**Background**

We supply pool accessories to a large pool-equipment manufacturer, which renegotiates our price every year. It wants a cordless robot that cleans the floor of small family pools, for owners who won't handle a floating cable. We plan 50,000 a year.

**Goals**

- Clean the floor of pools up to 30 m² and 2 m deep, unattended, for 0.9 h on one charge.
- Turn back at walls by itself, and not retrace the same track.
- Filter at least 40 L/min and keep dirt of 0.2 mm and larger.
- Climb floor slopes of 15°.
- Let the owner empty and rinse the filter without tools.
- Stop by itself when it leaves the water.
- Factory cost of €45 at most, without charger and packaging.

**Constraints**

- Electrical rating 30 W. It must charge from the manufacturer's existing charger: 12.6 V, 1 A, with a 5.5 x 2.1 mm barrel plug.
- Ready for use, it must fit a storage box 370 x 370 mm and 260 mm high, in any position of its moving parts.
- Mass 4 kg at most, drained.
- The owner lifts it out with a hook on a pole while it is still full of water. Take 65 N at the lifting point.
- IP68 to IEC 60529, at 2 m.
- A 12 mm test finger must not reach the pump's moving parts through any opening.
- Chlorinated water and strong sun for whole seasons.

# The design

**What the pool asks for**

A strip 200 mm wide needs 30 / 0.2 = 150 m of track to cover the floor once. In 0.9 h (54 min) that is 2.8 m/min without overlap. The robot won't steer by a map, so I want several times that speed.

At 2 m the water presses with 20 kPa. The other load case is the lift: 65 N at the handle, through every joint down to the tray.

**Moving without driven wheels**

Two geared wheel motors would climb better. They also add two gearboxes and two more shafts to seal, beside a pump that is needed anyway. At €45 I let the pump's jet push the robot, and the wheels run free.

The outlet's three openings add up to 40.4 x 29 mm, or 1,170 mm². I estimate a flow of 50 L/min (0.83 kg/s), still to be tested. It leaves at 0.71 m/s and pushes with 0.83 x 0.71 = 0.6 N. That is little, so everything that drags or weighs must stay small.

**One pump, both directions**

The robot must back off a wall. A valve with its own actuator would need another motor and another seal. Instead the pump motor reverses. The impeller is 40 mm across, with three straight radial vanes that pump either way; curved vanes are more efficient but work in one direction only.

The swirl drags a half drum of acetal round to a stop 180° away. It opens one outlet as it shuts the other. The torque that turns it is to be tested in water.

The motor is a brushed 12 V type that drives the impeller directly, at 2,700 rpm and 0.065 N m. I estimate that the impeller needs 0.062 N m, so the margin is thin. No reducer is needed, and the motor's own bearings carry the impeller.

**Knowing where the wall is**

The pump's current hardly changes when the robot stands still, and a timer would leave it pushing at the wall on short runs. The handle does the sensing. It is polypropylene, which floats. Drag lays it back by up to 45° while the robot moves, and at a wall it rises. A magnet in its tail then stands 5 mm above a Hall switch, which reads through 2 mm of the sealed lid. The sensor needs no shaft through the wall.

**Catching dirt and letting it go**

Water enters through two slots with flaps, drops its dirt in the tray and rises through a flat ring of 180 micron polyester. The ring offers about 45,000 mm² including what its frame covers. The same area as a cylinder 140 mm across would stand 45,000 / (π x 140) = 102 mm high, and the tray has only 50 mm between its floor and the mesh.

Four clips free the cover, and the screen lifts out. Two drains with screens and one-way flaps empty the tray once it is out of the pool.

**Keeping two metres of water out**

Battery, board and motor share one PC-ABS cup and lid. Ten screws close them on a 3 mm O-ring in 2.4 mm of room, a squeeze of 20 per cent. The shaft passes two greased lip seals.

The motor takes 30 W and gives 0.065 x 283 = 18 W, so 12 W become heat. Through 3.5 mm of plastic (0.2 W/m K) over the mount's 3,400 mm² they would cause a rise of about 60 K. The mount is therefore aluminium, forged, turned and anodised, with a sleeve round the motor and its top face in the pump's water.

**Making it sink and steer**

The sealed unit displaces about a litre and would float the robot. Two steel bars of 15 x 56 x 15 mm add 2 x 12.6 cm³ x 7.85 = 198 g, low in the tray. They are sawn mild steel with only a thin zinc coat, so they lie in dry boxes with welded lids. With bars of 15 x 72 x 30 mm, 509 g, I estimate a weight under water of 4.3 N, and 0.6 N pushes that up 8° at best. The smaller bars take off 311 g and their boxes 28 g, but the boxes displace 70 g less water: 269 g or 2.6 N in all. That leaves 1.7 N. More would hold the wheels to the floor better but climb worse.

The body is round, so it has no corners to catch. It rocks on two side wheels, because the front and rear axles sit 1.2 mm higher, and the high jet tips it onto the leading wheel. The front wheel is set straight and the rear one at 12°. Backing off therefore follows an arc of 125 / tan 12° = 590 mm radius, and the next crossing starts elsewhere. The owner can reset either fork by hand.

**Lifting it out by the handle**

Each pivot screw takes 33 N. Its 4 mm shank spans a recess of 17.6 mm, with the handle's lug 4.2 mm from one end: 104 N mm / 6.3 mm³ = 17 MPa, low for stainless steel. Four screws hold the pod to the dome; the two beside the pivots may take it all, at 33 N each. Shared evenly, the clips carry at most 65 / 4 = 16 N each, and their hooks bear outside the hinge pin, so the pull draws them shut. If two opposite clips take it all, 33 N acts 3.9 mm from the middle of an arm of 26 x 1.6 mm: 129 N mm / 11.1 mm³ = 12 MPa, low for acetal.

**Materials and moulds at 50,000 a year**

At this volume moulds pay for themselves, and one moulding can do the work of several pieces. The tray, the pod's cap and its top disc are ASA, for the sun. The dome is clear polycarbonate, so the owner can see that the screen is in place. The pump's housing and chamber plate are ABS, and the impeller is glass-filled polypropylene. Wheels, forks, clips and the half drum are acetal, which slides well when wet.

The moulds ask for draft of about 1°, even walls of 3 to 3.5 mm and inside radii of about half the wall. Slides are kept for the outlets and the hinge holes. Foam and mesh are die-cut.

**Wires, assembly and service**

There are no hoses and no outside cables. The pack, switch and motor leads are 20 AWG and the signal leads 26 AWG. No two plugs on the board are alike, so they are hard to mix up. A 4 A slow-blow fuse opens at a stall, which draws about 8 A.

The motor goes into its mount and the mount into the lid, followed by the chamber plate, Hall switch and board. The cup gets its switch, socket, probes and pack, is plugged in with the unit still open, and is screwed on. The impeller follows. The pod is screwed to the dome from below, and then the sealed unit to the dome. One size of screw, 3.5 x 13, does 28 of these joints. The tray takes its ballast, flaps, scrapers and wheels, then the screen and the cover.

To change the battery, lift off the cover and take out the ten screws of the seam from below; the cup then comes away with the pack.

**Check against the brief**

The model doesn't yet have the changes named below. Among others, its ballast is still over 50 g too heavy for the slope, and its battery pack still lacks a watertight jacket and cells of higher capacity.

- 30 m² of floor: to be tested. I estimate 11 m/min, about four times the bare need, but the track is not planned.
- 0.9 h: to be tested. 11.1 V x 2.6 Ah = 28.9 Wh, and at 30 W that lasts 0.96 h. That is a new, full pack. The run takes 0.9 x 30 = 27 Wh, so a loss of over 6 per cent, through age or the socket's diode, makes it fall short. Before release the pack needs 18650 cells of more than 2.6 Ah.
- Turning at walls on a new track: to be tested.
- 40 L/min: to be tested; estimate 50.
- 0.2 mm dirt: to be tested. The cloth is 180 micron in the main screen and the drains, but the screen's outer edge is clamped without a gasket. If dirt gets past, the frame needs one there.
- 15° slope: missed. The leading scraper drags with up to 0.1 N, while the hind one rides clear. That leaves 0.5 N against 1.7 N, which holds the robot on 17° but doesn't move it. It must also keep the handle laid back, or it takes the slope for a wall. The Hall switch lets go at 11° of lean; on a 15° slope that is 26° from the vertical, to which the handle floats, and takes 0.106 m/s. At 11 m/min, or 0.183 m/s, the water's drag uses up the 0.5 N, so here it is 0.5 x (0.106 / 0.183)² = 0.17 N. In all, 15° takes 1.7 x sin 15° + 0.1 + 0.17 = 0.71 N, and the jet gives 0.59 N. The robot turns back at about 12°. This is the price of free wheels. For 15° it may weigh (0.59 - 0.1 - 0.17) / sin 15° = 1.2 N at most under water, so before release the ballast must lose over 50 g more, and the weight of the pack's jacket as well. A flow below 50 L/min asks for still less. Whether so light a robot lands upright, and whether its wheels hold to the floor, is to be tested too.
- Emptying without tools: met, four hand clips.
- Stopping out of water: to be tested; two steel probes sense the water.
- €45: not costed. One motor, free wheels, a drum turned by the flow and a single main screw size serve it.
- 30 W: to be tested; 2.7 A x 11.1 V = 30 W. A full pack gives 12.6 V, and the same current then makes 34 W, so the controller must throttle the motor by pulsing the MOSFET bridge that feeds it.
- Charger: the 5.5 x 2.1 mm plug fits; a full charge is to be tested, because the diode that keeps the socket dead in water takes a little of the 12.6 V. A MOSFET wired as an ideal diode should replace it.
- Storage box: met, 330 mm of the 370 along both sides and 233 mm of the 260 in height with the handle up. Open clips swing out towards the box's corners, where there is room.
- 4 kg: met, 2.7 kg.
- 65 N lift: to be tested. The joints worked out above are lightly loaded; the handle's feet are not yet proven.
- IP68 at 2 m: missed for now. The shaft seals wear and are the weak spot. A leak there reaches the lithium pack and could set it on fire, so before release the pack needs a watertight jacket of its own; how its cells vent and how it fits the cradle have to be worked out. All the seals are still to be tested at depth.
- Test finger: met with the cover closed. Staggered vanes in the outlets leave 7 mm at most, and the screen bars the way from below. With the cover off and the robot still switched on, water on the probes can start the pump, but the ring gap of 8 mm between the motor's mount and the pump's housing keeps the finger out.
- Chlorine and sun: to be tested over a season.

design.py (build123d, millimetres) builds the pieces and their assembly, and ends with product, the parts list, where each made piece names the folder of its shop programs. Its other words: bodies: what moves as one, the first standing still; joins: how the copies of a body hold; joints: a tree, each at 0 in the pose drawn; after: joints that move first; holds_by: the pair that keeps a setting, or hand, or load; lifted: off the floor for this move; stops: copies that meet at the end of a range; rolls: how it runs on the floor; cables: drawn only; order: each copy with the way it comes from, and how far; show: about six seconds of the product at work; comes_out: pulls right out; along: threaded on before the wire is fixed; limbs: a latch, tab or flap that bends as part of its piece; yearly: how many are made in a year; spec: the ratings, loads, sizes and flows of such a product; turn: leaves its place by turning; drives: what moves each axis. Part 1 of 3:

FILE: design.py
"""Cordless pool floor cleaner. One pump sucks dirt into a tray, and its jet drives the robot along Y.

Pieces that sit on the pump's axis are drawn at their working height, over an origin on the floor.
"""

import functools
from math import cos, degrees, radians, sin, sqrt, tan

from build123d import *


DRAFT, FINE_DRAFT, SHUT_OFF = 1, 0.6, 3
WALL, STOUT_WALL = 3, 3.5
CORNER_R, STOUT_CORNER_R = WALL / 2, STOUT_WALL / 2  # inside, where a wall turns
ROOT_R, RIB_ROOT_R = 1, 0.8  # where a wall or a rib stands on another
SCREW_D, PILOT_D, CLEAR_D, BOSS_D = 3.5, 2.95, 3.8, 7.4
WASHER_D, WASHER_T = 12, 1  # ISO 7093 M4

# Tray
RIM_R, RIM_Z, UNDER_DECK_Z = 165, 66, 58
DECK_Z = UNDER_DECK_Z + STOUT_WALL
BAND_Z = RIM_Z - 0.3  # just clear of the dome, so that the clips clamp the screen between the dome's skirt and the deck
FLOOR_Z = 14
BIN_Z = FLOOR_Z + STOUT_WALL
BILGE_R, BILGE_FROM, BOWL_DRAFT = 30, 123, 2.5
RAMP_FROM, RAMP_ANGLE = 102, 31
KNEE_R = 2  # inside, round a ramp
KEY_W, KEY_H = 6, 4.5
GUSSET_ANGLES = (16, 32)
WELL_R = 61  # the centre tube round the sealed cup
DUCT_Y, DUCT_L, DUCT_W, DUCT_Z = 77, 145, 18, 42
POST_XS, POST_Y, POST_D, STRIP_T, HINGE_T = (-60, -25, 25, 60), 89.5, 3, 4, 0.6
SCRAPER_Y, SCRAPER_L, SCRAPER_T, CHANNEL_H, PRONG_X, SOCKET_Z = 66, 200, 4, 6, 86, 34
HUMP_Z, HUMP_R = FLOOR_Z + CHANNEL_H + WALL, 2.5
FINGER_W, FINGER_T, FINGER_PITCH, FINGERS = 3, 0.6, 6, 33
BALLAST, BALLAST_AT, BALLAST_PLAY = (15, 56, 15), (80, -21), 0.4  # forward of the middle, against the pack
BALLAST_Z, BALLAST_RIB_PITCH = BIN_Z + RIB_ROOT_R, 36  # on two ribs, above the radii of its box
BOX_Z, WELD_SINK = BALLAST_Z + BALLAST[2] + 2, 0.4  # the rim of a ballast box
DRAIN_AT, DRAIN_D, DRAIN_SCREEN, DRAIN_FLAP = (80, 44), 28, (32, 1.5), (35, 0.6, 1.6)  # the flap's diameter, leaf and crown

# The outline that screen, bowl and dome skirt share
SCREEN_R, NOTCH_R, NOTCH_BLEND = 151, 31.5, 20
BACK_R, BACK_W = 140, 41
MESH_Z, MESH_T, FRAME_T, SPOKE_W = 68, 0.3, 3, 10
FRAME_PAD_AT, FRAME_PAD_D = (128, 36), 13
COLLAR_Z, GASKET_T = 76, 4
WELL_Z = MESH_Z - FRAME_T / 2

# Wheels
TOWER_R, TOWER_D, TOWER_BORE, TOWER_Z = 130, 17, 10.45, 78
WHEEL_D, WHEEL_W, AXLE_D, TRAIL = 45, 15, 5, 5
AXLE_Z = WHEEL_D / 2
# The robot rocks on its side wheels. The jet, high up, tips it onto the leading wheel, which alone steers; the hind one rides 2.4 clear.
END_AXLE_Z = AXLE_Z + 1.2
FORK_IN, FORK_OUT, CROWN_Z = 10, 15.5, 54
STEM_D, STEM_Z, CATCH_ROOT_Z, CATCH_TIP_Z = 10.5, 81.5, 65, 83.5
CATCH_X, CATCH_T, CATCH_W, CATCH_R = -3.4, 2, 4, 6
PEG_R, PEG_D, STEER = 18.5, 4, 20
TOES = (0, 12)  # hole B in front runs it straight across the pool, hole A behind backs it off a wall on an arc of 0.6 m

# Clips
CLIP_W, CLIP_T, CLIP_TOP_Z, BAY_W, CHEEK_T = 26, 1.6, 72.1, 27, 3
PIN_R, PIN_Z, PIN_D, PIN_L, PIN_PLAY, HEEL = 159.5, 52, 4, 36, 0.25, 5
CLIP_SWING, HEEL_ROOM = 160, 7.8
LIP_L, RIDGE_R, RIDGE_Z, BARB, BAY_R = 7.5, 160.3, 70.2, 0.65, 163

# Dome
DOME_SPHERE, DOME_TOP_Z, DOME_EDGE_R = 240, 120, 164
GROOVE_W, GROOVE_DEPTH, FLARE_R, FLARE_FROM = 7, 2, 24, 97
VENT_RS, VENT_W, SKIRT_T = (108, 118), 4, 1.7
POCKET_R, POCKET_STEP_R, POCKET_WALL = 154, 148.5, 2.5
EAR_R, EAR_W, EAR_BOTTOM_Z = 80, 12, 91.5
SEAT_Z = 114  # of the screws that hold the pod

# Pod
POD_R, SHOULDER, ROOF_EDGE, ROOF_SPHERE = 76, (72, 164.5), (68, 168.8), 320
DISC_R, DISC_SEAT_Z, TOP_Z = 30.5, 174, 180
MOUTH_W, MOUTH_ZS, DIVIDER_X, SILL_SAG = 44, (128.5, 157.5), 7.3, 3.5
LUG_R, LUG_D, LUG_Z = 78.7, 7, 134
PIVOT_Z, PIVOT_D, RECESS_XS, RECESS_W, PIVOT_EAR_R = 169, 4, (50, 67.6), 21, 9
LEDGE_Y = 7.6  # the lip of the ledges that stop the handle
VOLUTE_R, VOLUTE_Z, COLUMN_R, COLUMN_Z, HOUSING_SCREW_Y = 38, 160, 56, 150, 62
SPIGOT_D, SPIGOT_ROOT_D, SPIGOT_Z, DISC_BOSS_Z = 8.5, 11.6, 158, 167
GATE_Z, GATE_PLAY, GATE_STEP_Z, GATE_HUB_Z, SILL_H = 130.3, 0.15, 164.7, 170.3, 3
GUARD_PITCH, GUARD_YS = 2 * DIVIDER_X, (41, 54)
BLEED_Y, BLEED_D = 33.5, 2.4
GATE_PEG_R, GATE_PEG_D, SHUTTER_LAP = 29, 6, 6

# Handle: across, up from the pivot, and out from its middle plane
LEAN = 45
ARCH_OUT = (60.3, (57.8, 25), (57.8, 55), 63.2, 22)  # foot, waist, corner, crown, corner radius
ARCH_IN = (51, (48.2, 20), (45.5, 39.5), 43.5, 13)
FACE_CURVE = ((0, 2.4), (40, 9.3), (66, 9))
RIB_ANGLE, RIB_PITCH, RIB_FIRST, RIB_COUNT = 40, 12, -27.5, 10
FOOT_XS, FOOT_YS, FOOT_W, KNUCKLE_X, KNUCKLE_R = (50.5, 66.8), (4.3, 7.5), 6.8, 60, 5
HANDLE_WALL, BACK_RIB_PITCH, BACK_RIBS = 3.3, 10, 8
MAGNET, MAGNET_X, MAGNET_Y = (8, 5, 6), 56, -21.5

# Sealed unit
LID_Z, SEAM_Z, SEAL_R, SEAL_CORD, SEAL_ROOM = 102, 86, 65.5, 3, 2.4
TONGUE_Z = SEAM_Z - 1.5
UNDER_LID_Z = LID_Z - STOUT_WALL
LID_SCREW_R, LID_SCREWS, CUP_EAR_Z = 74, 10, 81.8
CUP_R, CUP_Z = 59.5, 18
CUP_FLOOR_Z = CUP_Z + STOUT_WALL
MOTOR_D, MOTOR_L, MOTOR_Z, MOTOR_PCD, MOTOR_PILOT, SHAFT_D = 36, 57, 108, 25, 13, 3.175  # RS-555 face
LIP_SEAL_D, LIP_SEAL_T, NECK_D, NECK_Z, NECK_BORE = 10, 4, 16, 122, 6  # the seals' seat is 10 H8 to ISO 6194
MOUNT_R, LID_BORE, SLEEVE_Z = 33, 43, 91
SLEEVE_R, SLEEVE_BORE = LID_BORE / 2 - 0.2, MOTOR_D + 0.2
MOUNT_SEAL, MOUNT_SEAL_Z, MOUNT_GROOVE = (40, 2), 103.5, (20.05, 2.65)  # O-ring; its groove's root and width
MOTOR_SEAT_Z = MOTOR_Z + WALL
IMPELLER_R, VANES, VANE_ZS, BACK_PLATE_T = 20, 3, (129.5, 136.5), 2.2
HUB_D, HUB_Z, HUB_L, FLAT = 8.4, 134.5, 11.2, 1.1
EYE_R, PLATE_POST_R = 15, 28
TURRET_Z, HALL_D, HALL_L = 142, 6, 14
BOARD_R, BOARD_BORE_R, BOARD_BACK_Y, BOARD_Z, BOARD_T = 53, 21, 14, 88, 1.6
BOARD_HOLES = ((-46, 7), (46, 7), (0, -47))
PLUGS = {"pack": (31.5, 6), "switch": (36, -19), "charge": (43, -7), "motor": (0, -28), "hall": (-44, -6), "probes": (-35, -29)}  # on the board
PACK, PACK_Y, PAD_T = (56, 20, 70), 33, 5
PACK_Z = (CUP_FLOOR_Z + UNDER_LID_Z - PACK[2]) / 2
SWITCH_AT, JACK_AT, PROBES_AT = (-36, 0), (-24, -34), ((18, -38), (40, -12))
SWITCH_WELL_D, SWITCH_Z, COLLAR_D, JACK_Z, CAP_Z = 24, 25, 14, 22.5, 16.5  # the wells' roofs, and the seat of the socket's cap
CUP_FOOT_R, GLAND_DEPTH = 51, 1.15


# Shapes that many pieces use

def drafted(sketch, z0, z1, angle=DRAFT):
    """The sketch laid at z0 and extruded to z1, its sides leaning in by the angle (out, if negative)."""
    way, solids = Vector(0, 0, z1 - z0), []
    for face in sketch.faces():
        prism = Solid.extrude(face.moved(Pos(0, 0, z0)), way)
        sides = [side for side in prism.faces() if abs(side.normal_at().Z) < 0.5]
        solids.append(prism.draft(sides, Plane((0, 0, z0), z_dir=way), angle) if angle else prism)
    return Compound(solids)


def turned(*points):
    """A profile of (r, z) revolved about Z; (r, z, radius) is reached on an arc."""
    with BuildPart() as solid:
        with BuildSketch(Plane.XZ):
            with BuildLine():
                for a, b in zip(points, points[1:] + points[:1]):
                    if len(b) == 3:
                        RadiusArc(a[:2], b[:2], -b[2])
                    else:
                        Line(a[:2], b)
            make_face()
        revolve(axis=Axis.Z)
    return solid.part


def post(d, z0, z1, angle=DRAFT):
    """A round post or core pin of diameter d at z0, narrowing toward z1."""
    return turned((0, z0), (d / 2, z0), (d / 2 - abs(z1 - z0) * tan(radians(angle)), z1), (0, z1))


def pilot(mouth, floor):
    """The cored hole for a tapping screw."""
    return post(PILOT_D, mouth, floor, FINE_DRAFT)


def blunt(sketch, tip, base, radius, angle=FINE_DRAFT):
    """A hump, or the core of a pocket: the sketch at the height tip, where its edge is rounded, widening toward its base."""
    with BuildPart() as solid:
        add(drafted(sketch, tip, base, -angle))
        fillet(level(solid, tip), radius)
    return solid.part


def footed_post(d, top, floor, radius, angle=DRAFT):
    """A round post of diameter d at its top, which widens down to the floor and meets it in a radius."""
    with BuildPart() as solid:
        add(post(d, top, floor, -angle))
        add(post(d + 2 * ((top - floor) * tan(radians(angle)) + radius + 0.1), floor, floor - 0.5, 0))
        fillet(level(solid, floor).sort_by(SortBy.RADIUS)[0], radius)
    return solid.part


def oblong(x0, x1, width, corner=0, y=0):
    """A rectangle from x0 to x1, centred on y."""
    with BuildSketch() as sketch:
        with Locations(((x0 + x1) / 2, y)):
            if corner >= width / 2:
                SlotOverall(x1 - x0, width)
            elif corner:
                RectangleRounded(x1 - x0, width, corner)
            else:
                Rectangle(x1 - x0, width)
    return sketch.sketch


def slab(length, width, corner=0):
    return oblong(-length / 2, length / 2, width, corner)


def side_prism(points, width):
    """A polygon of (y, z), extruded along X about the middle."""
    with BuildPart() as solid:
        with BuildSketch(Plane.YZ):
            Polygon(*points, align=None)
        extrude(amount=width / 2, both=True)
    return solid.part


def gusset(points, thickness):
    """A rib with a side view of (y, z), hanging from above: it has its thickness at the lowest point."""
    ys, zs = zip(*points)
    with BuildPart() as rib:
        add(drafted(oblong(-thickness / 2, thickness / 2, max(ys) - min(ys) + 2, 0, (max(ys) + min(ys)) / 2), min(zs), max(zs), -FINE_DRAFT))
        add(side_prism(points, 3 * thickness), mode=Mode.INTERSECT)
    return rib.part


def around(count, start=0, radius=0):
    return PolarLocations(radius, count, start_angle=start)


def level(shape, z):
    """A shape's edges that lie at the height z."""
    return shape.edges().filter_by(lambda edge: all(abs((edge @ t).Z - z) < 0.001 for t in (0, 0.5, 1)))


def upright(shape, z0, z1):
    """A shape's edges that run from the height z0 to z1."""
    return shape.edges().filter_by(lambda edge: all(abs(a - b) < 0.001 for a, b in zip(sorted(((edge @ 0).Z, (edge @ 1).Z)), (z0, z1))))


@functools.cache
def outline(grow=0, ease=0):
    """The screen's outline: a circle, notched for four wheel towers and four clips. ease."""
    with BuildSketch() as sketch:
        Circle(SCREEN_R + grow)
        with around(4, 0, TOWER_R):
            Circle(NOTCH_R - grow, mode=Mode.SUBTRACT)
        fillet([v for v in sketch.vertices() if min(abs(v.X), abs(v.Y)) > 1], NOTCH_BLEND + grow)
        with around(4, 45):
            add(oblong(BACK_R + grow, RIM_R, BACK_W - 2 * grow, 4 - grow - 1.5 * ease), mode=Mode.SUBTRACT)
        fillet([v for v in sketch.vertices() if abs(abs(v.X) - abs(v.Y)) < BACK_W and Vector(v).length > SCREEN_R + grow - 0.01], 4.5 + grow + ease)
    return sketch.sketch


def band(outer, inner):
    """The strip between two offsets of the screen's outline."""
    with BuildSketch() as sketch:
        add(outline(outer))
        add(outline(inner), mode=Mode.SUBTRACT)
    return sketch.sketch


# The filter half

def hull(inset):
    """The tray's bottom, with a round bilge and a ramp at each end."""
    floor, knee = FLOOR_Z + inset, RAMP_FROM - inset * tan(radians(RAMP_ANGLE / 2))
    nose = floor + (RIM_R - knee) * tan(radians(RAMP_ANGLE))
    side, bilge = BILGE_FROM + BILGE_R - inset, BILGE_R - inset
    with BuildPart() as solid:
        add(turned((0, floor), (BILGE_FROM, floor), (side, floor + bilge, bilge), (side + 1, RIM_Z), (0, RIM_Z)))
        for way in (1, -1):
            add(side_prism([(way * knee, floor), (way * knee, 0), (way * RIM_R, 0), (way * RIM_R, nose)], 2 * RIM_R), mode=Mode.SUBTRACT)
    return solid.part


def bowl(top):
    with BuildPart() as solid:
        add(drafted(outline(1.5), top, FLOOR_Z, BOWL_DRAFT))
        add(hull(0), mode=Mode.INTERSECT)
    return solid.part


def bin_room(top):
    """The bowl's inside, rounded where its wall meets its bottom."""
    with BuildPart() as room:
        add(hull(STOUT_WALL))
        ramps = room.faces().filter_by(GeomType.PLANE).filter_by(Plane.XY, reverse=True)
        fillet(ramps.edges(), KNEE_R)
        add(drafted(outline(1.5 - STOUT_WALL, 1), top, BIN_Z - 1, BOWL_DRAFT), mode=Mode.INTERSECT)
        fillet(room.edges(Select.NEW).filter_by_position(Axis.Z, FLOOR_Z, UNDER_DECK_Z), STOUT_CORNER_R)
    return room.part


def duct_outline():
    """An inlet duct, with a rib for each of its flap's posts."""
    with BuildSketch() as sketch:
        add(oblong(-DUCT_L / 2, DUCT_L / 2, DUCT_W, 5, DUCT_Y))
        with Locations([Pos(x, POST_Y) * Rot(0, 0, 90) for x in POST_XS]):
            add(oblong(-5, POST_D / 2 + 0.3, POST_D + 0.2, 1))
        fillet(sketch.vertices().filter_by(lambda v: abs(v.Y - DUCT_Y - DUCT_W / 2) < 0.01 and abs(v.X) < max(POST_XS) + POST_D), CORNER_R)
    return sketch.sketch


def steering_groove(width):
    """Groove C, about the stem, in which the fork's peg swings."""
    half = STEER - degrees(0.3 / PEG_R)
    with BuildSketch() as sketch:
        with BuildLine(mode=Mode.PRIVATE) as path:
            CenterArc((0, 0), PEG_R, -half, 2 * half)
        SlotArc(path.line.edge(), width)
    return sketch.sketch


FRONT, REAR = Pos(0, -TOWER_R), Pos(0, TOWER_R) * Rot(0, 0, 180)
LEFT, RIGHT = Pos(-TOWER_R, 0), Pos(TOWER_R, 0) * Rot(0, 0, 180)
# As delivered, every peg stands in a hole. An end fork that is unlatched and turned round swings in groove C.
CASTORS = [*[tower * Rot(0, 0, 180 + toe) for tower, toe in zip((FRONT, REAR), TOES)], LEFT, RIGHT]
PEG_HOLES = [castor * Pos(PEG_R, 0) for castor in CASTORS]
ENDS = [Rot(0, 0, 180), Rot(0, 0, 0)]
CORNERS = [Rot(0, 0, 45 + 90 * k) for k in range(4)]
SOCKETS = [(x, y) for x in (-PRONG_X, PRONG_X) for y in (-SCRAPER_Y, SCRAPER_Y)]
BOXES = [(way * BALLAST_AT[0], BALLAST_AT[1]) for way in (1, -1)]
DRAINS = [(way * DRAIN_AT[0], DRAIN_AT[1]) for way in (1, -1)]
DRAIN_SEAT_Z = BIN_Z - DRAIN_SCREEN[1]


def clip_pin_hole():
    return Pos(PIN_R, 0, PIN_Z) * Rot(90, 0, 0) * post(PIN_D + PIN_PLAY, -BAY_W / 2 - CHEEK_T - 1, BAY_W / 2 + CHEEK_T + 1, 0)


def heel_room():
    """Where a clip's heel swings. Its sloping roof stops the clip hanging under the rim, where a hand has little lever on it."""
    swing = radians(CLIP_SWING)
    roof = [(PIN_R - back, PIN_Z + (back * sin(swing) - HEEL - 0.05) / cos(swing)) for back in (HEEL_ROOM + 1, 0)]
    with BuildPart() as room:
        add(drafted(oblong(PIN_R - HEEL_ROOM, PIN_R, BAY_W + 0.2), PIN_Z - HEEL, RIM_Z, FINE_DRAFT))
        add(Rot(0, 0, -90) * side_prism([(roof[0][0], 0), (roof[1][0], 0), roof[1], roof[0]], 2 * BAY_W), mode=Mode.INTERSECT)
    return room.part


def clip_cheeks():
    """The block in which a clip's bay is cut, rounded under the rim."""
    plan = oblong(PIN_R - HEEL_ROOM - 1.8, RIM_R - 1.3, BAY_W + 2 * CHEEK_T)
    with BuildPart() as cheeks:
        add(drafted(plan, DECK_Z, PIN_Z - HEEL, FINE_DRAFT))
        fillet(cheeks.edges().group_by(Axis.Z)[0].sort_by(Axis.X)[-1], 3.5)
        add(drafted(plan, DECK_Z, BAND_Z))
    return cheeks.part


def box_outline(grow):
    """A ballast box's inside, grown."""
    return slab(BALLAST[0] + 2 * (BALLAST_PLAY + grow), BALLAST[1] + 2 * (BALLAST_PLAY + grow), max(grow, 0) + 1)


def ballast_room():
    with BuildPart() as room:
        add(blunt(box_outline(0), BIN_Z, BOX_Z, RIB_ROOT_R))
        with GridLocations(0, BALLAST_RIB_PITCH, 1, 2):
            add(drafted(slab(2 * BALLAST[0], 2), BIN_Z, BALLAST_Z), mode=Mode.SUBTRACT)
    return room.part


def drain_windows():
    with BuildSketch() as windows:
        Circle(DRAIN_D / 2)
        Circle(4, mode=Mode.SUBTRACT)
        with around(6):
            add(oblong(0, DRAIN_D, 2), mode=Mode.SUBTRACT)
        Circle(POST_D / 2)
    return windows.sketch


def make_tray():
    inside = BIN_Z - 1
    with BuildPart() as tray:
        # Deck, rim band, bowl and the lip that locates the screen
        add(turned((0, UNDER_DECK_Z), (RIM_R - 0.2, UNDER_DECK_Z), (RIM_R, BAND_Z), (RIM_R - 2.8, BAND_Z), (RIM_R - 3, DECK_Z), (0, DECK_Z)))
        fillet(level(tray, DECK_Z), CORNER_R)
        add(bowl(DECK_Z - 1))
        fillet(tray.edges(Select.NEW), ROOT_R)
        with Locations([Rot(0, 0, 90 * k + way * angle) for k in range(4) for way in (1, -1) for angle in GUSSET_ANGLES]):
            add(gusset([(BACK_R, 47), (SCREEN_R - 3, 47), (RIM_R - 3, UNDER_DECK_Z + 0.5), (BACK_R, UNDER_DECK_Z + 0.5)], 1.8))
        add(drafted(outline(1.2), DECK_Z - 1, DECK_Z + 3, 0))
        fillet(tray.edges(Select.NEW), RIB_ROOT_R)
        add(bin_room(DECK_Z + 3), mode=Mode.SUBTRACT)
        with around(1, -90):
            add(drafted(oblong(RIM_R - 2.7, RIM_R - 0.1, KEY_W, 0.8), BAND_Z, RIM_Z + KEY_H, 5))
        # Clip bays
        with around(4, 45):
            add(clip_cheeks())
            add(drafted(oblong(PIN_R - HEEL, RIM_R + 5, BAY_W + 0.2), PIN_Z - HEEL, RIM_Z, FINE_DRAFT), mode=Mode.SUBTRACT)
            add(heel_room(), mode=Mode.SUBTRACT)
            add(clip_pin_hole(), mode=Mode.SUBTRACT)
        # Wheel towers: a groove for a swinging peg, and a hole for a fixed one
        with Locations(FRONT, REAR, LEFT, RIGHT):
            add(turned((0, DECK_Z), (TOWER_D / 2 + 1.5, DECK_Z), (TOWER_D / 2, DECK_Z + 1.5, -1.6), (TOWER_D / 2 - 0.3, TOWER_Z), (0, TOWER_Z)))
            add(post(TOWER_BORE, TOWER_Z, UNDER_DECK_Z, -FINE_DRAFT), mode=Mode.SUBTRACT)
        with Locations(FRONT, REAR):
            add(drafted(steering_groove(PEG_D + 4), DECK_Z, DECK_Z + 1.5, 0))
            add(drafted(steering_groove(PEG_D + 0.6), UNDER_DECK_Z, DECK_Z + 1.5, -FINE_DRAFT), mode=Mode.SUBTRACT)
        with Locations(PEG_HOLES):
            add(post(PEG_D + 0.2, UNDER_DECK_Z, DECK_Z, 0), mode=Mode.SUBTRACT)
        # Humps over the scrapers' channels
        with Locations((0, SCRAPER_Y), (0, -SCRAPER_Y)):
            add(blunt(slab(SCRAPER_L + 2 * WALL + 1, SCRAPER_T + 2 * WALL, 3), HUMP_Z, inside, HUMP_R, DRAFT))
        fillet(tray.edges(Select.NEW), CORNER_R)
        # Inlet ducts, with barbed posts for their flaps
        with around(2):
            add(drafted(duct_outline(), DUCT_Z, inside, -FINE_DRAFT))
        fillet(tray.edges(Select.NEW), ROOT_R)
        with Locations([end * Pos(x, POST_Y) for end in ENDS for x in POST_XS]):
            add(post(POST_D, DUCT_Z, DUCT_Z + STRIP_T + 0.2, 0))
            add(post(POST_D + 0.4, DUCT_Z + STRIP_T + 0.2, DUCT_Z + STRIP_T + 2, 18))  # the barb
        with Locations((0, DUCT_Y), (0, -DUCT_Y)):
            add(drafted(slab(DUCT_L - 2 * WALL, DUCT_W - 2 * WALL, 2.5), DUCT_Z, FLOOR_Z, -FINE_DRAFT), mode=Mode.SUBTRACT)
        # Centre tube, open below for the switch and the socket; two notches let its air out
        add(footed_post(2 * (WELL_R + STOUT_WALL), WELL_Z, BIN_Z, CORNER_R))
        add(post(2 * WELL_R, WELL_Z, FLOOR_Z, -DRAFT), mode=Mode.SUBTRACT)
        add(drafted(slab(2 * (WELL_R + STOUT_WALL + 1), 2), WELL_Z - 1.5, WELL_Z, -SHUT_OFF), mode=Mode.SUBTRACT)
        # Channels for the scrapers' bars and sockets for their prongs
        with Locations(SOCKETS):
            add(drafted(slab(8.4, 8.6, 2), SOCKET_Z, FLOOR_Z + CHANNEL_H + 1, -DRAFT))
        with Locations((0, SCRAPER_Y), (0, -SCRAPER_Y)):
            add(blunt(slab(SCRAPER_L + 1, SCRAPER_T + 0.5, 1), FLOOR_Z + CHANNEL_H, FLOOR_Z, RIB_ROOT_R, DRAFT), mode=Mode.SUBTRACT)
        with Locations(SOCKETS):
            add(drafted(slab(4, SCRAPER_T + 0.15), SOCKET_Z, FLOOR_Z + CHANNEL_H - 1, -FINE_DRAFT), mode=Mode.SUBTRACT)
        # Boxes that keep the ballast dry
        with Locations(BOXES):
            add(drafted(box_outline(STOUT_WALL), BOX_Z, inside, -FINE_DRAFT))
        fillet(tray.edges(Select.NEW), ROOT_R)
        with Locations(BOXES):
            add(ballast_room(), mode=Mode.SUBTRACT)
        # Drains: a seat for the screen, six windows, and a hole for the flap's stem
        with Locations(DRAINS):
            add(post(DRAIN_SCREEN[0] + 0.4, DRAIN_SEAT_Z, BIN_Z + CORNER_R, 0), mode=Mode.SUBTRACT)
            add(drafted(drain_windows(), DRAIN_SEAT_Z, FLOOR_Z, -DRAFT), mode=Mode.SUBTRACT)
    return tray.part


def make_ballast():
    """Sawn square bar. Without the two, the dry motor unit floats the robot."""
    with BuildPart() as bar:
        extrude(slab(*BALLAST[:2]), BALLAST[2])
    return bar.part


def make_box_lid():
    """Its origin is on the box's rim. A tongue locates it, and a ridge directs the ultrasonic weld; it is drawn before that melts."""
    with BuildSketch() as ridge:
        add(box_outline(2.1))
        add(box_outline(1.3), mode=Mode.SUBTRACT)
    with BuildSketch() as tongue:
        add(box_outline(0.2))
        add(box_outline(-1.6), mode=Mode.SUBTRACT)
    with BuildPart() as lid:
        add(drafted(box_outline(STOUT_WALL), WELD_SINK, WELD_SINK + WALL))
        add(drafted(ridge.sketch, WELD_SINK, 0, 35))
        add(drafted(tongue.sketch, WELD_SINK, -1.5, 3))
    return lid.part


def make_drain_flap():
    """A silicone umbrella under a drain: suction holds it shut, and the water in a lifted tray pushes it open. Its barbed stem is pushed through the floor."""
    d, leaf, crown = DRAIN_FLAP
    stem, barb = POST_D / 2 + 0.05, FLOOR_Z - DRAIN_SEAT_Z
    with BuildPart() as flap:
        add(turned((0, barb - 1.1), (stem - 0.4, barb - 1.1), (stem + 0.35, barb), (stem, barb), (stem, 0), (d / 2, 0), (d / 2, leaf), (4.5, leaf), (3, crown), (0, crown)))
    return flap.part


FLAP_HINGE_Y = DUCT_Y + DUCT_W / 2 - 1.5


def make_flap():
    """A ribbed TPE leaf on a thin hinge; its origin is on the hinge, on the duct's mouth."""
    reach, strip = DUCT_W - 1, POST_Y - FLAP_HINGE_Y
    with BuildPart() as flap:
        add(drafted(oblong(-DUCT_L / 2, DUCT_L / 2, reach - 1.5, 3, -(reach + 1.5) / 2), 0, 2, 0))
        add(drafted(slab(DUCT_L - 10, 6), 0, HINGE_T, 0))
        add(drafted(oblong(-DUCT_L / 2 + 3, DUCT_L / 2 - 3, 7, 1, strip), 0, STRIP_T))
        with Locations((0, -(reach + 1.5) / 2)):
            add(drafted(slab(DUCT_L - 8, 1.6), 2, 4, 0))
            with GridLocations(DUCT_L / 5, 0, 5, 1):
                add(drafted(slab(1.6, reach - 5), 2, 4, 0))
        with Locations([(x, strip) for x in POST_XS]):
            add(post(POST_D - 0.4, 0, STRIP_T, 0), mode=Mode.SUBTRACT)
    return flap.part


BAR_Y = CHANNEL_H - 2.5  # where the bar's back ends and its tongue begins
TONGUE_HOLES = [(x, BAR_Y - 1.4) for x in range(-90, 91, 20)]


def make_scraper_bar():
    """Drawn flat: Y is up from the tray's underside. All of it but the prongs lies in the tray's channel."""
    latch = SOCKET_Z - FLOOR_Z + 0.1
    with BuildPart() as bar:
        # The back, rounded to clear the radii of the channel, and its two prongs
        extrude(oblong(-SCRAPER_L / 2, SCRAPER_L / 2, CHANNEL_H - BAR_Y, 0, (CHANNEL_H + BAR_Y) / 2), SCRAPER_T / 2, both=True)
        fillet(bar.faces().sort_by(Axis.Y)[-1].edges(), RIB_ROOT_R)
        with BuildSketch():
            with BuildSketch(mode=Mode.PRIVATE) as prong:
                Polygon((-0.3, CHANNEL_H - 1), (1.9, CHANNEL_H - 1), (1.9, latch), (2.7, latch), (1.2, latch + 3.5), (0, latch + 3.5), align=None)
            with Locations((PRONG_X, 0)):
                right = add(prong.sketch)
            mirror(right, Plane.YZ)
        extrude(amount=SCRAPER_T / 2, both=True)
        # The tongue, whose holes key the lip
        with BuildSketch():
            add(oblong(-SCRAPER_L / 2 + 3, SCRAPER_L / 2 - 3, 3, 0, BAR_Y - 1.5))
            with Locations(TONGUE_HOLES):
                Circle(0.7, mode=Mode.SUBTRACT)
        extrude(amount=0.8, both=True)
    return bar.part


def make_scraper_lip():
    """A fringe of thin fingers that sweeps the floor. It drags with under 0.1 N, and folds under the hull over a ridge or a crest."""
    with BuildPart() as lip:
        with BuildSketch():
            add(oblong(-SCRAPER_L / 2, SCRAPER_L / 2, BAR_Y + 0.5, 0, (BAR_Y - 0.5) / 2))
        extrude(amount=SCRAPER_T / 2, both=True)
        with BuildSketch():
            with GridLocations(FINGER_PITCH, 0, FINGERS, 1):
                Rectangle(FINGER_W, FLOOR_Z, align=(Align.CENTER, Align.MAX))
        extrude(amount=FINGER_T / 2, both=True)
        add(make_scraper_bar(), mode=Mode.SUBTRACT)
    return lip.part


MESH_HOLE_R = CUP_R + 6


def make_mesh():
    with BuildPart() as mesh:
        with BuildSketch(Plane.XY.offset(MESH_Z - MESH_T / 2)):
            add(outline(1))
            Circle(MESH_HOLE_R, mode=Mode.SUBTRACT)
        extrude(amount=MESH_T)
    return mesh.part


def make_screen_frame():
    low, high, bore, tube = MESH_Z - FRAME_T / 2, MESH_Z + FRAME_T / 2, CUP_R + 0.8, WELL_R + STOUT_WALL + 0.6
    collar = bore + CORNER_R
    with BuildPart() as frame:
        with BuildSketch(Plane.XY.offset(low)):
            add(band(3.5, -4))
            Circle(MESH_HOLE_R + 4)
            with around(4, 45):
                add(oblong(MESH_HOLE_R, BACK_R - 2, SPOKE_W))
            with around(4):
                with Locations([(FRAME_PAD_AT[0], way * FRAME_PAD_AT[1]) for way in (1, -1)]):
                    Circle(FRAME_PAD_D / 2)
            Circle(bore, mode=Mode.SUBTRACT)
        extrude(amount=FRAME_T)
        add(drafted(band(3.5, 1.6), low, DECK_Z))
        chamfer(frame.faces().sort_by(Axis.Z)[0].inner_wires()[0].edges(), 0.5)  # leads it over the tray's lip, and clears the lip's root
        add(drafted(band(-2.2, -3.7), high, high + 1, 0))
        # Ribs against the suction on a clogged mesh, a ring that laps the centre tube, and the collar on which the cup's gasket bears
        with around(4, 45):
            add(drafted(oblong(tube + 1, BACK_R - 4, 2.4), low, DECK_Z - 4))
        add(turned((tube, low), (tube + 2.4, low), (tube + 2.2, DECK_Z - 4), (tube + 0.2, DECK_Z - 4)))
        add(turned((collar, high), (collar + 2.8, high), (collar + 2.6, COLLAR_Z), (collar + 0.6, COLLAR_Z)))
        add(make_mesh(), mode=Mode.SUBTRACT)
    return frame.part


def make_wheel():
    r, half, hub = WHEEL_D / 2, WHEEL_W / 2, FORK_IN - 0.4
    with BuildPart() as wheel:
        add(turned((0, 0), (r, 0), (r - 0.15, half - 0.8), (r - 0.9, half), (r - 2.5, half), (r - 2.8, 1.25), (5.2, 1.25), (5, hub), (0, hub)))
        with around(6):
            add(drafted(oblong(4, r - 2, 1.6), 0, half - 1.5))
        fillet(level(wheel, 1.25) + upright(wheel, 1.25, half - 1.5), RIB_ROOT_R)
        add(post(AXLE_D + 0.25, 0, hub, -FINE_DRAFT), mode=Mode.SUBTRACT)
        mirror(about=Plane.XY)
    return wheel.part


def leg_pocket(axle, reach=FORK_OUT + 2):
    """The cored side of a fork's +X leg and its axle hole, out to x = reach. axle: its (y, z)."""
    rise = CROWN_Z - axle[1]
    with BuildPart() as core:
        with BuildSketch(Plane.YZ.offset(FORK_OUT - 2.6)):
            with Locations(axle):
                Circle(7)
                Polygon((-7, 0), (7, 0), (10.5, rise), (-10.5, rise), align=None)
                Circle(4.6, mode=Mode.SUBTRACT)
        extrude(amount=reach - FORK_OUT + 2.6)
        with BuildSketch(Plane.YZ.offset(FORK_IN - 1)):
            with Locations(axle):
                Circle(AXLE_D / 2 - 0.04)
        extrude(amount=reach - FORK_IN + 1)
    return core.part


def fork(axle):
    top, rise = UNDER_DECK_Z - 1, CROWN_Z - axle[1]
    lean = rise * tan(radians(FINE_DRAFT))
    with BuildPart() as part:
        # Two legs
        with BuildSketch(Plane.YZ):
            with Locations(axle):
                Circle(9)
                Polygon((-9, 0), (9, 0), (12.5, rise), (-12.5, rise), align=None)
        extrude(amount=FORK_OUT + 1)
        add(drafted(oblong(FORK_IN - lean, FORK_OUT + lean, 60), CROWN_Z, 5, FINE_DRAFT), mode=Mode.INTERSECT)
        add(leg_pocket(axle), mode=Mode.SUBTRACT)
        mirror(about=Plane.YZ)
        # Crown, thrust ring and peg
        with BuildSketch(Plane.XY.offset(CROWN_Z)):
            add(oblong(-FORK_OUT - lean, FORK_OUT + lean, 25, 0, axle[0]))
            add(oblong(0, PEG_R + 4, 8, 4))
            Circle(8)
        extrude(amount=top - CROWN_Z)
        add(post(15, top, UNDER_DECK_Z, 0))
        with Locations((PEG_R, 0)):
            add(post(PEG_D, top, DECK_Z + 2, FINE_DRAFT))
            add(post(1.8, CROWN_Z, top + 1), mode=Mode.SUBTRACT)
        # Stem, opened for the catch that holds it in its tower
        add(post(STEM_D, top, STEM_Z, FINE_DRAFT))
        add(post(6.4, CROWN_Z, CATCH_ROOT_Z - 2.5), mode=Mode.SUBTRACT)
        add(drafted(oblong(-8, 3, 6, 3), CATCH_ROOT_Z, STEM_Z, -FINE_DRAFT), mode=Mode.SUBTRACT)
        add(drafted(oblong(-8, -1.8, 14), CATCH_ROOT_Z, STEM_Z, -FINE_DRAFT), mode=Mode.SUBTRACT)
        add(catch())
    return part.part


def catch():
    """The sprung finger on a fork's stem; its barb stands over the tower's mouth."""
    barb_z, out = TOWER_Z + 0.3, -CATCH_X + CATCH_T / 2 + 0.1
    with BuildPart() as finger:
        add(turned((0, CATCH_ROOT_Z), (out + 0.2, CATCH_ROOT_Z), (out, barb_z), (CATCH_R, barb_z), (CATCH_R - 0.1, barb_z + 0.7), (out - 0.2, CATCH_TIP_Z), (0, CATCH_TIP_Z)))
        add(drafted(oblong(-8, CATCH_X + CATCH_T / 2, CATCH_W), CATCH_ROOT_Z, CATCH_TIP_Z, FINE_DRAFT), mode=Mode.INTERSECT)
    return finger.part


END_AXLE, SIDE_AXLE = (-TRAIL, END_AXLE_Z), (0, AXLE_Z)


def make_steering_fork():
    return fork(END_AXLE)


def make_side_carrier():
    return fork(SIDE_AXLE)


AXLE_HEAD, AXLE_GRIP = (8, 1.8), 2 * FORK_OUT + 0.2
AXLE_L, AXLE_GROOVE = AXLE_GRIP + 2.8, (4, 0.75)  # groove for DIN 6799 4


def make_axle():
    r, (head_d, head_h), (groove_d, groove_w) = AXLE_D / 2, AXLE_HEAD, AXLE_GROOVE
    with BuildPart() as axle:
        add(turned((0, -AXLE_L), (r - 0.4, -AXLE_L), (r, 0.4 - AXLE_L), (r, 0), (head_d / 2, 0), (head_d / 2, head_h - 0.5), (head_d / 2 - 0.5, head_h), (0, head_h)))
        add(turned((groove_d / 2, -AXLE_GRIP - groove_w), (r + 1, -AXLE_GRIP - groove_w), (r + 1, -AXLE_GRIP), (groove_d / 2, -AXLE_GRIP)), mode=Mode.SUBTRACT)
    return axle.part


def make_clip():
    """Drawn about its pin: X outward, Y up. The ridge bears outside the pin, so a pull on the cover draws it shut."""
    out, top, under = RIM_R - PIN_R, CLIP_TOP_Z - PIN_Z, RIDGE_Z - PIN_Z
    nose, crest, bore = out - LIP_L, RIDGE_R - PIN_R, PIN_D / 2 - 0.04
    with BuildSketch() as section:
        Polygon((0, -HEEL), (out, -HEEL), (out, top), (nose, top), (nose, under + 0.2), (nose + 0.6, under - BARB), (nose + 0.9, under - BARB),
                (crest, under), (out - CLIP_T, under), (out - CLIP_T, 4), (0, 0), align=None)
        for corner, radius in (((out, top), 2.8), ((out - CLIP_T, under), 1), ((nose, top), 1)):
            fillet(section.vertices().sort_by_distance((*corner, 0))[0], radius)
        Circle(4.2)
    with BuildPart() as clip:
        add(drafted(section.sketch, 0, CLIP_W / 2, FINE_DRAFT))
        # The pin's grooves bite in the middle of the bore
        add(turned((0, 0), (bore, 0), (bore, 5), (bore + 0.25, 5.5), (bore + 0.4, CLIP_W / 2), (0, CLIP_W / 2)), mode=Mode.SUBTRACT)
        mirror(about=Plane.XY)
    return clip.part


# The motor half

DOME_CENTRE_Z = DOME_TOP_Z - sqrt(DOME_SPHERE**2 - POD_R**2)
POCKET_Z = RIM_Z + POCKET_WALL
SKIRT_Z = MESH_Z + FRAME_T / 2
POD_SCREWS = [(LUG_R, 0), (-LUG_R, 0), (0, HOUSING_SCREW_Y), (0, -HOUSING_SCREW_Y)]


def dome_z(r, inset=0):
    return DOME_CENTRE_Z + sqrt((DOME_SPHERE - inset) ** 2 - r**2)


def under_dome(inset, edge, bottom, flat=True):
    """All that lies within the radius edge, and deeper than inset under the dome's outside."""
    radius, top = DOME_SPHERE - inset, DOME_TOP_Z - inset
    crest = sqrt(radius**2 - (top - DOME_CENTRE_Z) ** 2) if flat else POD_R - 20
    return turned((0, bottom), (edge + 0.1, bottom), (edge, dome_z(edge, inset)), (crest, dome_z(crest, inset), radius), (0, dome_z(crest, inset)))


def grooves(grow, bottom):
    """Four radial grooves that flare toward the pod; grown, the ridges beneath them."""
    half = GROOVE_W / 2 + grow
    with BuildSketch() as plan:
        add(oblong(FLARE_FROM - FLARE_R - 6, RIM_R + 2, 2 * half))
        add(oblong(FLARE_FROM - FLARE_R - 6, FLARE_FROM, GROOVE_W + 2 * FLARE_R - 8))
        with Locations([(FLARE_FROM, way * (GROOVE_W / 2 + FLARE_R)) for way in (1, -1)]):
            Circle(FLARE_R - grow, mode=Mode.SUBTRACT)
    with BuildPart() as solid:
        with around(4):
            add(drafted(plan.sketch, bottom, DOME_TOP_Z + 1, 0))
        add(under_dome(GROOVE_DEPTH + grow, RIM_R + 5, 40, False), mode=Mode.SUBTRACT)
    return solid.part


def clip_pocket(grow):
    """The finger pocket behind a clip; grown, its wall. Its inner end steps up over the screen."""
    half = BAY_W / 2 + grow
    with BuildPart() as solid:
        add(drafted(oblong(POCKET_R - half, RIM_R + 20, 2 * half, half), POCKET_Z - grow, 95, -DRAFT))
        add(drafted(oblong(TOWER_R, POCKET_STEP_R - grow, 50), RIM_Z - 1, SKIRT_Z + POCKET_WALL - grow, 3), mode=Mode.SUBTRACT)
    return solid.part


def vent():
    """A slot in a groove, which lets the air out of the bay over a wheel."""
    return drafted(oblong(*VENT_RS, VENT_W, VENT_W / 2), dome_z(VENT_RS[1], GROOVE_DEPTH + STOUT_WALL) - 1, DOME_TOP_Z, -DRAFT)


def ear_boss():
    """A boss for the sealed unit's screw, with its gussets."""
    with BuildPart() as boss:
        with Locations([Rot(0, 0, turn) for turn in (0, -90, 180)]):
            add(gusset([(2, LID_Z + 1), (4.5, LID_Z + 1), (11, LID_Z + 9), (11.3, DOME_TOP_Z), (2, DOME_TOP_Z)], 1.4))
        add(post(BOSS_D, LID_Z, DOME_TOP_Z, -FINE_DRAFT))
    return boss.part


def make_dome():
    lip_r, lip_z = RIM_R - 3.3, RIM_Z - 3
    with BuildPart() as ribs:
        add(drafted(band(SKIRT_T / 2, -SKIRT_T / 2), SKIRT_Z, DOME_TOP_Z - 5, -FINE_DRAFT))
        add(grooves(STOUT_WALL, RIM_Z + 0.5))
        with around(4, 45):
            add(clip_pocket(POCKET_WALL))
        with around(4, 45, EAR_R):
            add(ear_boss())
        add(under_dome(WALL / 2, lip_r - 0.5, lip_z), mode=Mode.INTERSECT)
    with BuildPart() as dome:
        add(under_dome(0, DOME_EDGE_R - 0.1, RIM_Z))
        add(post(2 * lip_r, RIM_Z, lip_z, 4))
        add(under_dome(STOUT_WALL, lip_r - 2.1, lip_z), mode=Mode.SUBTRACT)
        add(ribs.part)
        add(grooves(0, POCKET_Z), mode=Mode.SUBTRACT)
        with around(4):
            add(vent(), mode=Mode.SUBTRACT)
        # Clip pockets, each with a ridge for the clip's hook
        with around(4, 45):
            add(clip_pocket(0), mode=Mode.SUBTRACT)
            add(drafted(oblong(BAY_R, RIM_R + 5, BAY_W), RIM_Z, POCKET_Z + 1, 0), mode=Mode.SUBTRACT)
            add(drafted(oblong(POCKET_R, RIM_R, BAY_W + 2 * CHEEK_T + 1), lip_z, RIM_Z, 0), mode=Mode.SUBTRACT)
        with around(4, 135):
            ridge = [(0.9 - RIDGE_R, RIM_Z + 1), (-RIDGE_R, RIDGE_Z), (-RIDGE_R - 0.7, RIDGE_Z), (-BAY_R, RIDGE_Z - 1.2), (-BAY_R, RIM_Z + 1)]
            add(side_prism(ridge, BAY_W - 4))
        with around(1, -90):
            add(drafted(oblong(lip_r + 0.2, RIM_R, KEY_W + 0.8), RIM_Z, RIM_Z + 8, 0), mode=Mode.SUBTRACT)
        # The pump's throat, the sensor's hole and the screw seats
        with Locations(POD_SCREWS):
            add(post(8.4, SEAT_Z, DOME_TOP_Z - WALL, -DRAFT))
            add(post(8.2, DOME_TOP_Z - WALL, DOME_TOP_Z))
            add(post(CLEAR_D, SEAT_Z, DOME_TOP_Z, 0), mode=Mode.SUBTRACT)
        with around(2, 0, LUG_R):
            add(post(7.2, SEAT_Z, SEAT_Z - 4, -DRAFT), mode=Mode.SUBTRACT)
        add(post(2 * VOLUTE_R + 4.2, DOME_TOP_Z, DOME_TOP_Z - 4), mode=Mode.SUBTRACT)
        with Locations((MAGNET_X, 0)):
            add(post(13.8, DOME_TOP_Z - 4, DOME_TOP_Z), mode=Mode.SUBTRACT)
        with around(4, 45, EAR_R):
            add(pilot(LID_Z, LID_Z + 13.5), mode=Mode.SUBTRACT)
    return dome.part


ROOF_CENTRE_Z = ROOF_EDGE[1] - sqrt(ROOF_SPHERE**2 - ROOF_EDGE[0] ** 2)
MOUTH_Z, MOUTH_H = sum(MOUTH_ZS) / 2, MOUTH_ZS[1] - MOUTH_ZS[0]
RECESS_Z = PIVOT_Z - 5
OUTLETS = [end * Pos(0, POD_R, MOUTH_Z) * Rot(-90, 0, 0) * Rot(0, 0, 180) for end in ENDS]  # on the frame's face: Y up, Z out
PIVOTS = [end * Pos(SHOULDER[0], 0, PIVOT_Z) * Rot(0, 90, 0) for end in ENDS]  # on the ear's face: Z out
PIVOT_SHANK, PIVOT_THREAD = SHOULDER[0] - RECESS_XS[0], (2.9, 9)


def pod(inset):
    """The pod's drum, shoulder and roof, flat under the top disc."""
    radius, flat = ROOF_SPHERE - inset, DISC_SEAT_Z + 0.5 - 1.2 * inset
    crest, edge = sqrt(radius**2 - (flat - ROOF_CENTRE_Z) ** 2), ROOF_EDGE[0] - 0.45 * inset
    return turned((0, DOME_TOP_Z), (POD_R - inset, DOME_TOP_Z), (SHOULDER[0] - 0.95 * inset, SHOULDER[1] - 0.4 * inset),
                  (edge, ROOF_CENTRE_Z + sqrt(radius**2 - edge**2)), (crest, flat, radius), (0, flat))


def outlet_outline(half, top, corner_z, sag):
    """A straight top and sides, and a bottom that sags with the pod's foot."""
    low = corner_z - MOUTH_Z
    with BuildSketch() as sketch:
        with BuildLine():
            Polyline((-half, low), (-half, top), (half, top), (half, low))
            ThreePointArc((half, low), (0, low - sag), (-half, low))
        make_face()
    return sketch.sketch


def outlet_frame():
    with BuildSketch() as frame:
        add(outlet_outline(MOUTH_W / 2 + 2.3, MOUTH_H / 2 + 3.2, DOME_TOP_Z + 5, SILL_SAG))
        fillet(frame.vertices(), 2.5)
    return drafted(frame.sketch, 0, -12, -DRAFT)


def mouth():
    """The three openings of an outlet, set back in its frame."""
    edges = (-MOUTH_W / 2, -DIVIDER_X - 0.9), (0.9 - DIVIDER_X, DIVIDER_X - 0.9), (DIVIDER_X + 0.9, MOUTH_W / 2)
    with BuildPart() as openings:
        for x0, x1 in edges:
            add(drafted(oblong(x0, x1, MOUTH_H, 0.6), 0.5, -11, FINE_DRAFT))
        add(drafted(outlet_outline(MOUTH_W / 2 + 0.3, MOUTH_H / 2 + 0.3, MOUTH_ZS[0] - 0.5, SILL_SAG), 0.5, -1.6))
    return openings.part


def recess():
    """The opening in the roof through which a leg of the handle hangs. The foot's side lands flat on a sloping ledge at each end of its swing."""
    slope, lean = tan(radians(SHUT_OFF)), radians(LEAN)
    grow = (PIVOT_Z - RECESS_Z) * slope
    lip, heel = [(y, PIVOT_Z + (y * cos(lean) - FOOT_W) / sin(lean)) for y in (LEDGE_Y, RECESS_W / 2)]
    side = [(lip[0] - (lip[1] - RECESS_Z) * slope, RECESS_Z), lip, heel, (heel[0] + (TOP_Z - heel[1]) * slope, TOP_Z)]
    with BuildPart() as opening:
        add(drafted(oblong(RECESS_XS[0] + grow, RECESS_XS[1] - grow, 2 * RECESS_W), RECESS_Z, TOP_Z, -SHUT_OFF))
        add(side_prism(side + [(-y, z) for y, z in side[::-1]], 2 * POD_R), mode=Mode.INTERSECT)
    return opening.part


def pivot_hole():
    return turned((0, 2), (0, -PIVOT_SHANK - PIVOT_THREAD[1] - 1), (1.15, -PIVOT_SHANK - PIVOT_THREAD[1] - 1), (1.15, -10), (PIVOT_D / 2 + 0.1, -10), (PIVOT_D / 2 + 0.1, 2))

def make_pod_cap():
    rib_z = VOLUTE_Z + 0.2
    with BuildPart() as ear:
        with BuildSketch(Plane.YZ.offset(RECESS_XS[1] - 2)):
            with Locations((0, PIVOT_Z)):
                Circle(PIVOT_EAR_R)
                Polygon((-PIVOT_EAR_R, 0), (-PIVOT_EAR_R - 1.5, -16), (PIVOT_EAR_R + 1.5, -16), (PIVOT_EAR_R, 0), align=None)
        extrude(amount=10)
        add(drafted(oblong(0, SHOULDER[0] + 0.1, 40), PIVOT_Z - 16, TOP_Z), mode=Mode.INTERSECT)
    with BuildPart() as ribs:
        with around(2, 90):
            for way in (1, -1):
                add(drafted(oblong(sqrt((VOLUTE_R + 1) ** 2 - (MOUTH_W / 2 + 1.3) ** 2), POD_R, 1.5, 0, way * (MOUTH_W / 2 + 1.3)), rib_z, TOP_Z, -FINE_DRAFT))
        with around(2):
            add(drafted(oblong(VOLUTE_R + 1, RECESS_XS[0] + 1, 6.4), PIVOT_Z - 3.2, TOP_Z, -DRAFT))
            add(drafted(oblong(RECESS_XS[0] - 2, POD_R, RECESS_W + 3), PIVOT_Z - 3.2, TOP_Z, -DRAFT))
        for way in (1, -1):  # the diverter's stops, each with a buttress
            with Locations((way * GATE_PEG_R, -GATE_PEG_D / 2 - 1)):
                add(drafted(oblong(*sorted((-4 * way, (VOLUTE_R + 1 - GATE_PEG_R) * way)), 2), VOLUTE_Z + 2, TOP_Z, -FINE_DRAFT))
                add(drafted(oblong(-1, 1, 9, 0, -4.5), VOLUTE_Z + 2, TOP_Z, -FINE_DRAFT))
        with around(4, 45, COLUMN_R):
            add(post(BOSS_D - 0.4, COLUMN_Z, TOP_Z, -FINE_DRAFT))
        add(turned((0, SPIGOT_Z), (SPIGOT_D / 2 - 0.4, SPIGOT_Z), (SPIGOT_D / 2, SPIGOT_Z + 0.4), (SPIGOT_D / 2 + 0.07, GATE_STEP_Z), (SPIGOT_ROOT_D / 2, GATE_STEP_Z),
                   (SPIGOT_ROOT_D / 2 + 0.17, TOP_Z), (0, TOP_Z)))
        add(pod(WALL / 2), mode=Mode.INTERSECT)
        add(turned((VOLUTE_R + 0.4, rib_z), (VOLUTE_R + 1.9, rib_z), (VOLUTE_R + 2.1, PIVOT_Z + 1), (VOLUTE_R + 2.1, DISC_SEAT_Z - 1.5),
                   (VOLUTE_R + 0.2, DISC_SEAT_Z - 1.5), (VOLUTE_R + 0.2, PIVOT_Z + 1)))
        with around(2, 90):  # slits lead the air over the ducts to the bleed hole
            add(drafted(oblong(VOLUTE_R - 1, VOLUTE_R + 3, 2), rib_z, DISC_SEAT_Z, FINE_DRAFT), mode=Mode.SUBTRACT)
    with BuildPart() as cap:
        add(pod(0))
        with Locations(OUTLETS):
            add(outlet_frame())
        with around(2):
            add(ear.part)
            lug = drafted(oblong(POD_R - 6, LUG_R + LUG_D / 2, LUG_D, 2.6), DOME_TOP_Z, LUG_Z, FINE_DRAFT).solid()
            add(lug.fillet(2.2, lug.edges().group_by(Axis.Z)[-1]))
        add(pod(WALL), mode=Mode.SUBTRACT)
        with Locations(OUTLETS):
            add(mouth(), mode=Mode.SUBTRACT)
        add(ribs.part)
        add(post(2 * DISC_R + 0.5, DISC_SEAT_Z, TOP_Z, 0), mode=Mode.SUBTRACT)
        add(post(BOSS_D, DISC_BOSS_Z, DISC_SEAT_Z, -DRAFT), mode=Mode.SUBTRACT)
        add(post(CLEAR_D, SPIGOT_Z, DISC_BOSS_Z, 0), mode=Mode.SUBTRACT)
        with Locations((0, BLEED_Y)):  # behind the disc
            add(post(BLEED_D, PIVOT_Z, TOP_Z, -DRAFT), mode=Mode.SUBTRACT)
        with around(2):
            add(recess(), mode=Mode.SUBTRACT)
        with Locations(PIVOTS):
            add(pivot_hole(), mode=Mode.SUBTRACT)
        with around(2, 0, LUG_R):
            add(pilot(DOME_TOP_Z, LUG_Z - 2.5), mode=Mode.SUBTRACT)
        with around(4, 45, COLUMN_R):
            add(pilot(COLUMN_Z, PIVOT_Z - 1), mode=Mode.SUBTRACT)
    return cap.part


def make_top_disc():
    ledge, under = TOP_Z - 0.8, TOP_Z - 2.6
    with BuildPart() as disc:
        add(turned((DISC_R - 2.2, DISC_SEAT_Z), (DISC_R, DISC_SEAT_Z), (DISC_R, DISC_SEAT_Z + 1.5), (DISC_R - 0.3, ledge - 0.6), (DISC_R - 0.9, ledge), (DISC_R - 3.2, ledge),
                   (DISC_R - 4.2, TOP_Z), (0, TOP_Z), (0, under), (DISC_R - 2.4, under)))
        add(post(BOSS_D - 0.4, DISC_BOSS_Z, under, -DRAFT))
        add(pilot(DISC_BOSS_Z, under + 0.4), mode=Mode.SUBTRACT)
    return disc.part


def loop(foot, waist, corner, crown, radius, grow, base):
    """One edge of the handle's arch, closed below: two sides and a crown, with round corners."""
    side = [(foot + grow, base), (waist[0] + grow, waist[1]), (corner[0] + grow, corner[1] + grow)]
    with BuildSketch() as sketch:
        with BuildLine():
            ThreePointArc(*side)
            ThreePointArc(*[(-x, y) for x, y in side])
            ThreePointArc(side[2], (0, crown + grow), (-side[2][0], side[2][1]))
            Line(side[0], (-side[0][0], base))
        make_face()
        fillet(sketch.vertices().group_by(Axis.Y)[-1], radius + grow)
    return sketch.sketch


def arch(inset=0):
    """The handle's outline above its feet."""
    base = FOOT_YS[1] - 0.5
    with BuildSketch() as sketch:
        add(loop(*ARCH_OUT, -inset, base + inset))
        add(loop(*ARCH_IN, inset, base - 1), mode=Mode.SUBTRACT)
    return sketch.sketch


def under_face(depth):
    """All that lies deeper than this under the handle's curved face."""
    first, middle, last = [(y, z - depth) for y, z in FACE_CURVE]
    with BuildPart() as solid:
        with BuildSketch(Plane.YZ):
            with BuildLine():
                ThreePointArc(first, middle, last)
                Polyline(last, (last[0], -12), (first[0], -12), first)
            make_face()
        extrude(amount=POD_R, both=True)
    return solid.part


MAGNETS = [Pos(way * MAGNET_X, MAGNET_Y) for way in (1, -1)]


def make_magnet():
    with BuildPart() as magnet:
        Box(*MAGNET)
    return magnet.part


def make_handle():
    """One PP moulding, which floats by itself and rights itself with 1.6 N mm x the sine of its lean.

    Drag lays it back 23 degrees at 0.1 m/s and on its stop from 0.18 m/s. The Hall switch has 20 mT upright, and lets go at 11 degrees, or 0.07 m/s.
    """
    with BuildPart() as panel:
        extrude(arch(2.2), 12, dir=(0, 0, 1))
        with Locations([Pos(RIB_FIRST + k * RIB_PITCH, 0) * Rot(0, 0, RIB_ANGLE) for k in range(RIB_COUNT)]):
            Box(1.3, 200, 30, mode=Mode.SUBTRACT)
        add(under_face(1), mode=Mode.SUBTRACT)
    with BuildPart() as hollow:  # cored from behind, between ribs
        add(drafted(arch(HANDLE_WALL), 0, 11, FINE_DRAFT))
        add(drafted(arch(HANDLE_WALL), 0, -11, -FINE_DRAFT))
        with GridLocations(BACK_RIB_PITCH, 0, BACK_RIBS, 1):
            add(drafted(slab(2.2, 4 * ARCH_OUT[3]), -11, 11, -FINE_DRAFT), mode=Mode.SUBTRACT)
        add(under_face(1 + HANDLE_WALL), mode=Mode.INTERSECT)
    with BuildPart() as foot:
        with BuildSketch(Plane.YZ.offset(KNUCKLE_X - 1)):
            Circle(KNUCKLE_R)
            Rectangle(FOOT_YS[0] + 0.5, 2 * KNUCKLE_R, align=(Align.MIN, Align.CENTER))
        extrude(amount=10)
        add(drafted(oblong(KNUCKLE_X, FOOT_XS[1], 14), 0, 7), mode=Mode.INTERSECT)
        add(drafted(oblong(*FOOT_XS, FOOT_YS[1] - FOOT_YS[0], 0, sum(FOOT_YS) / 2), 0, FOOT_W))
        # Each tail has a magnet moulded in, so that handle and pod work either way round; the mould's pins leave two holes
        add(drafted(oblong(KNUCKLE_X + 0.5, FOOT_XS[1] - 1, 2 - MAGNET_Y, 0, (MAGNET_Y - 2) / 2), 0, 2.2))
        with Locations(MAGNETS[0]):
            add(drafted(slab(MAGNET[0] + 2.6, MAGNET[1] + 2.4), 0, MAGNET[2] / 2 + 1.2))
            add(post(3, 0, MAGNET[2], -DRAFT), mode=Mode.SUBTRACT)
            add(make_magnet(), mode=Mode.SUBTRACT)
        Cylinder(PIVOT_D / 2 + 0.15, 2 * POD_R, rotation=(0, 90, 0), mode=Mode.SUBTRACT)
        mirror(about=Plane.YZ)
    with BuildPart() as handle:
        add(drafted(arch(), 0, 11, 2))
        add(under_face(0), mode=Mode.INTERSECT)
        add(foot.part)
        mirror(about=Plane.XY)
        add(panel.part, mode=Mode.SUBTRACT)
        add(hollow.part, mode=Mode.SUBTRACT)
    return handle.part
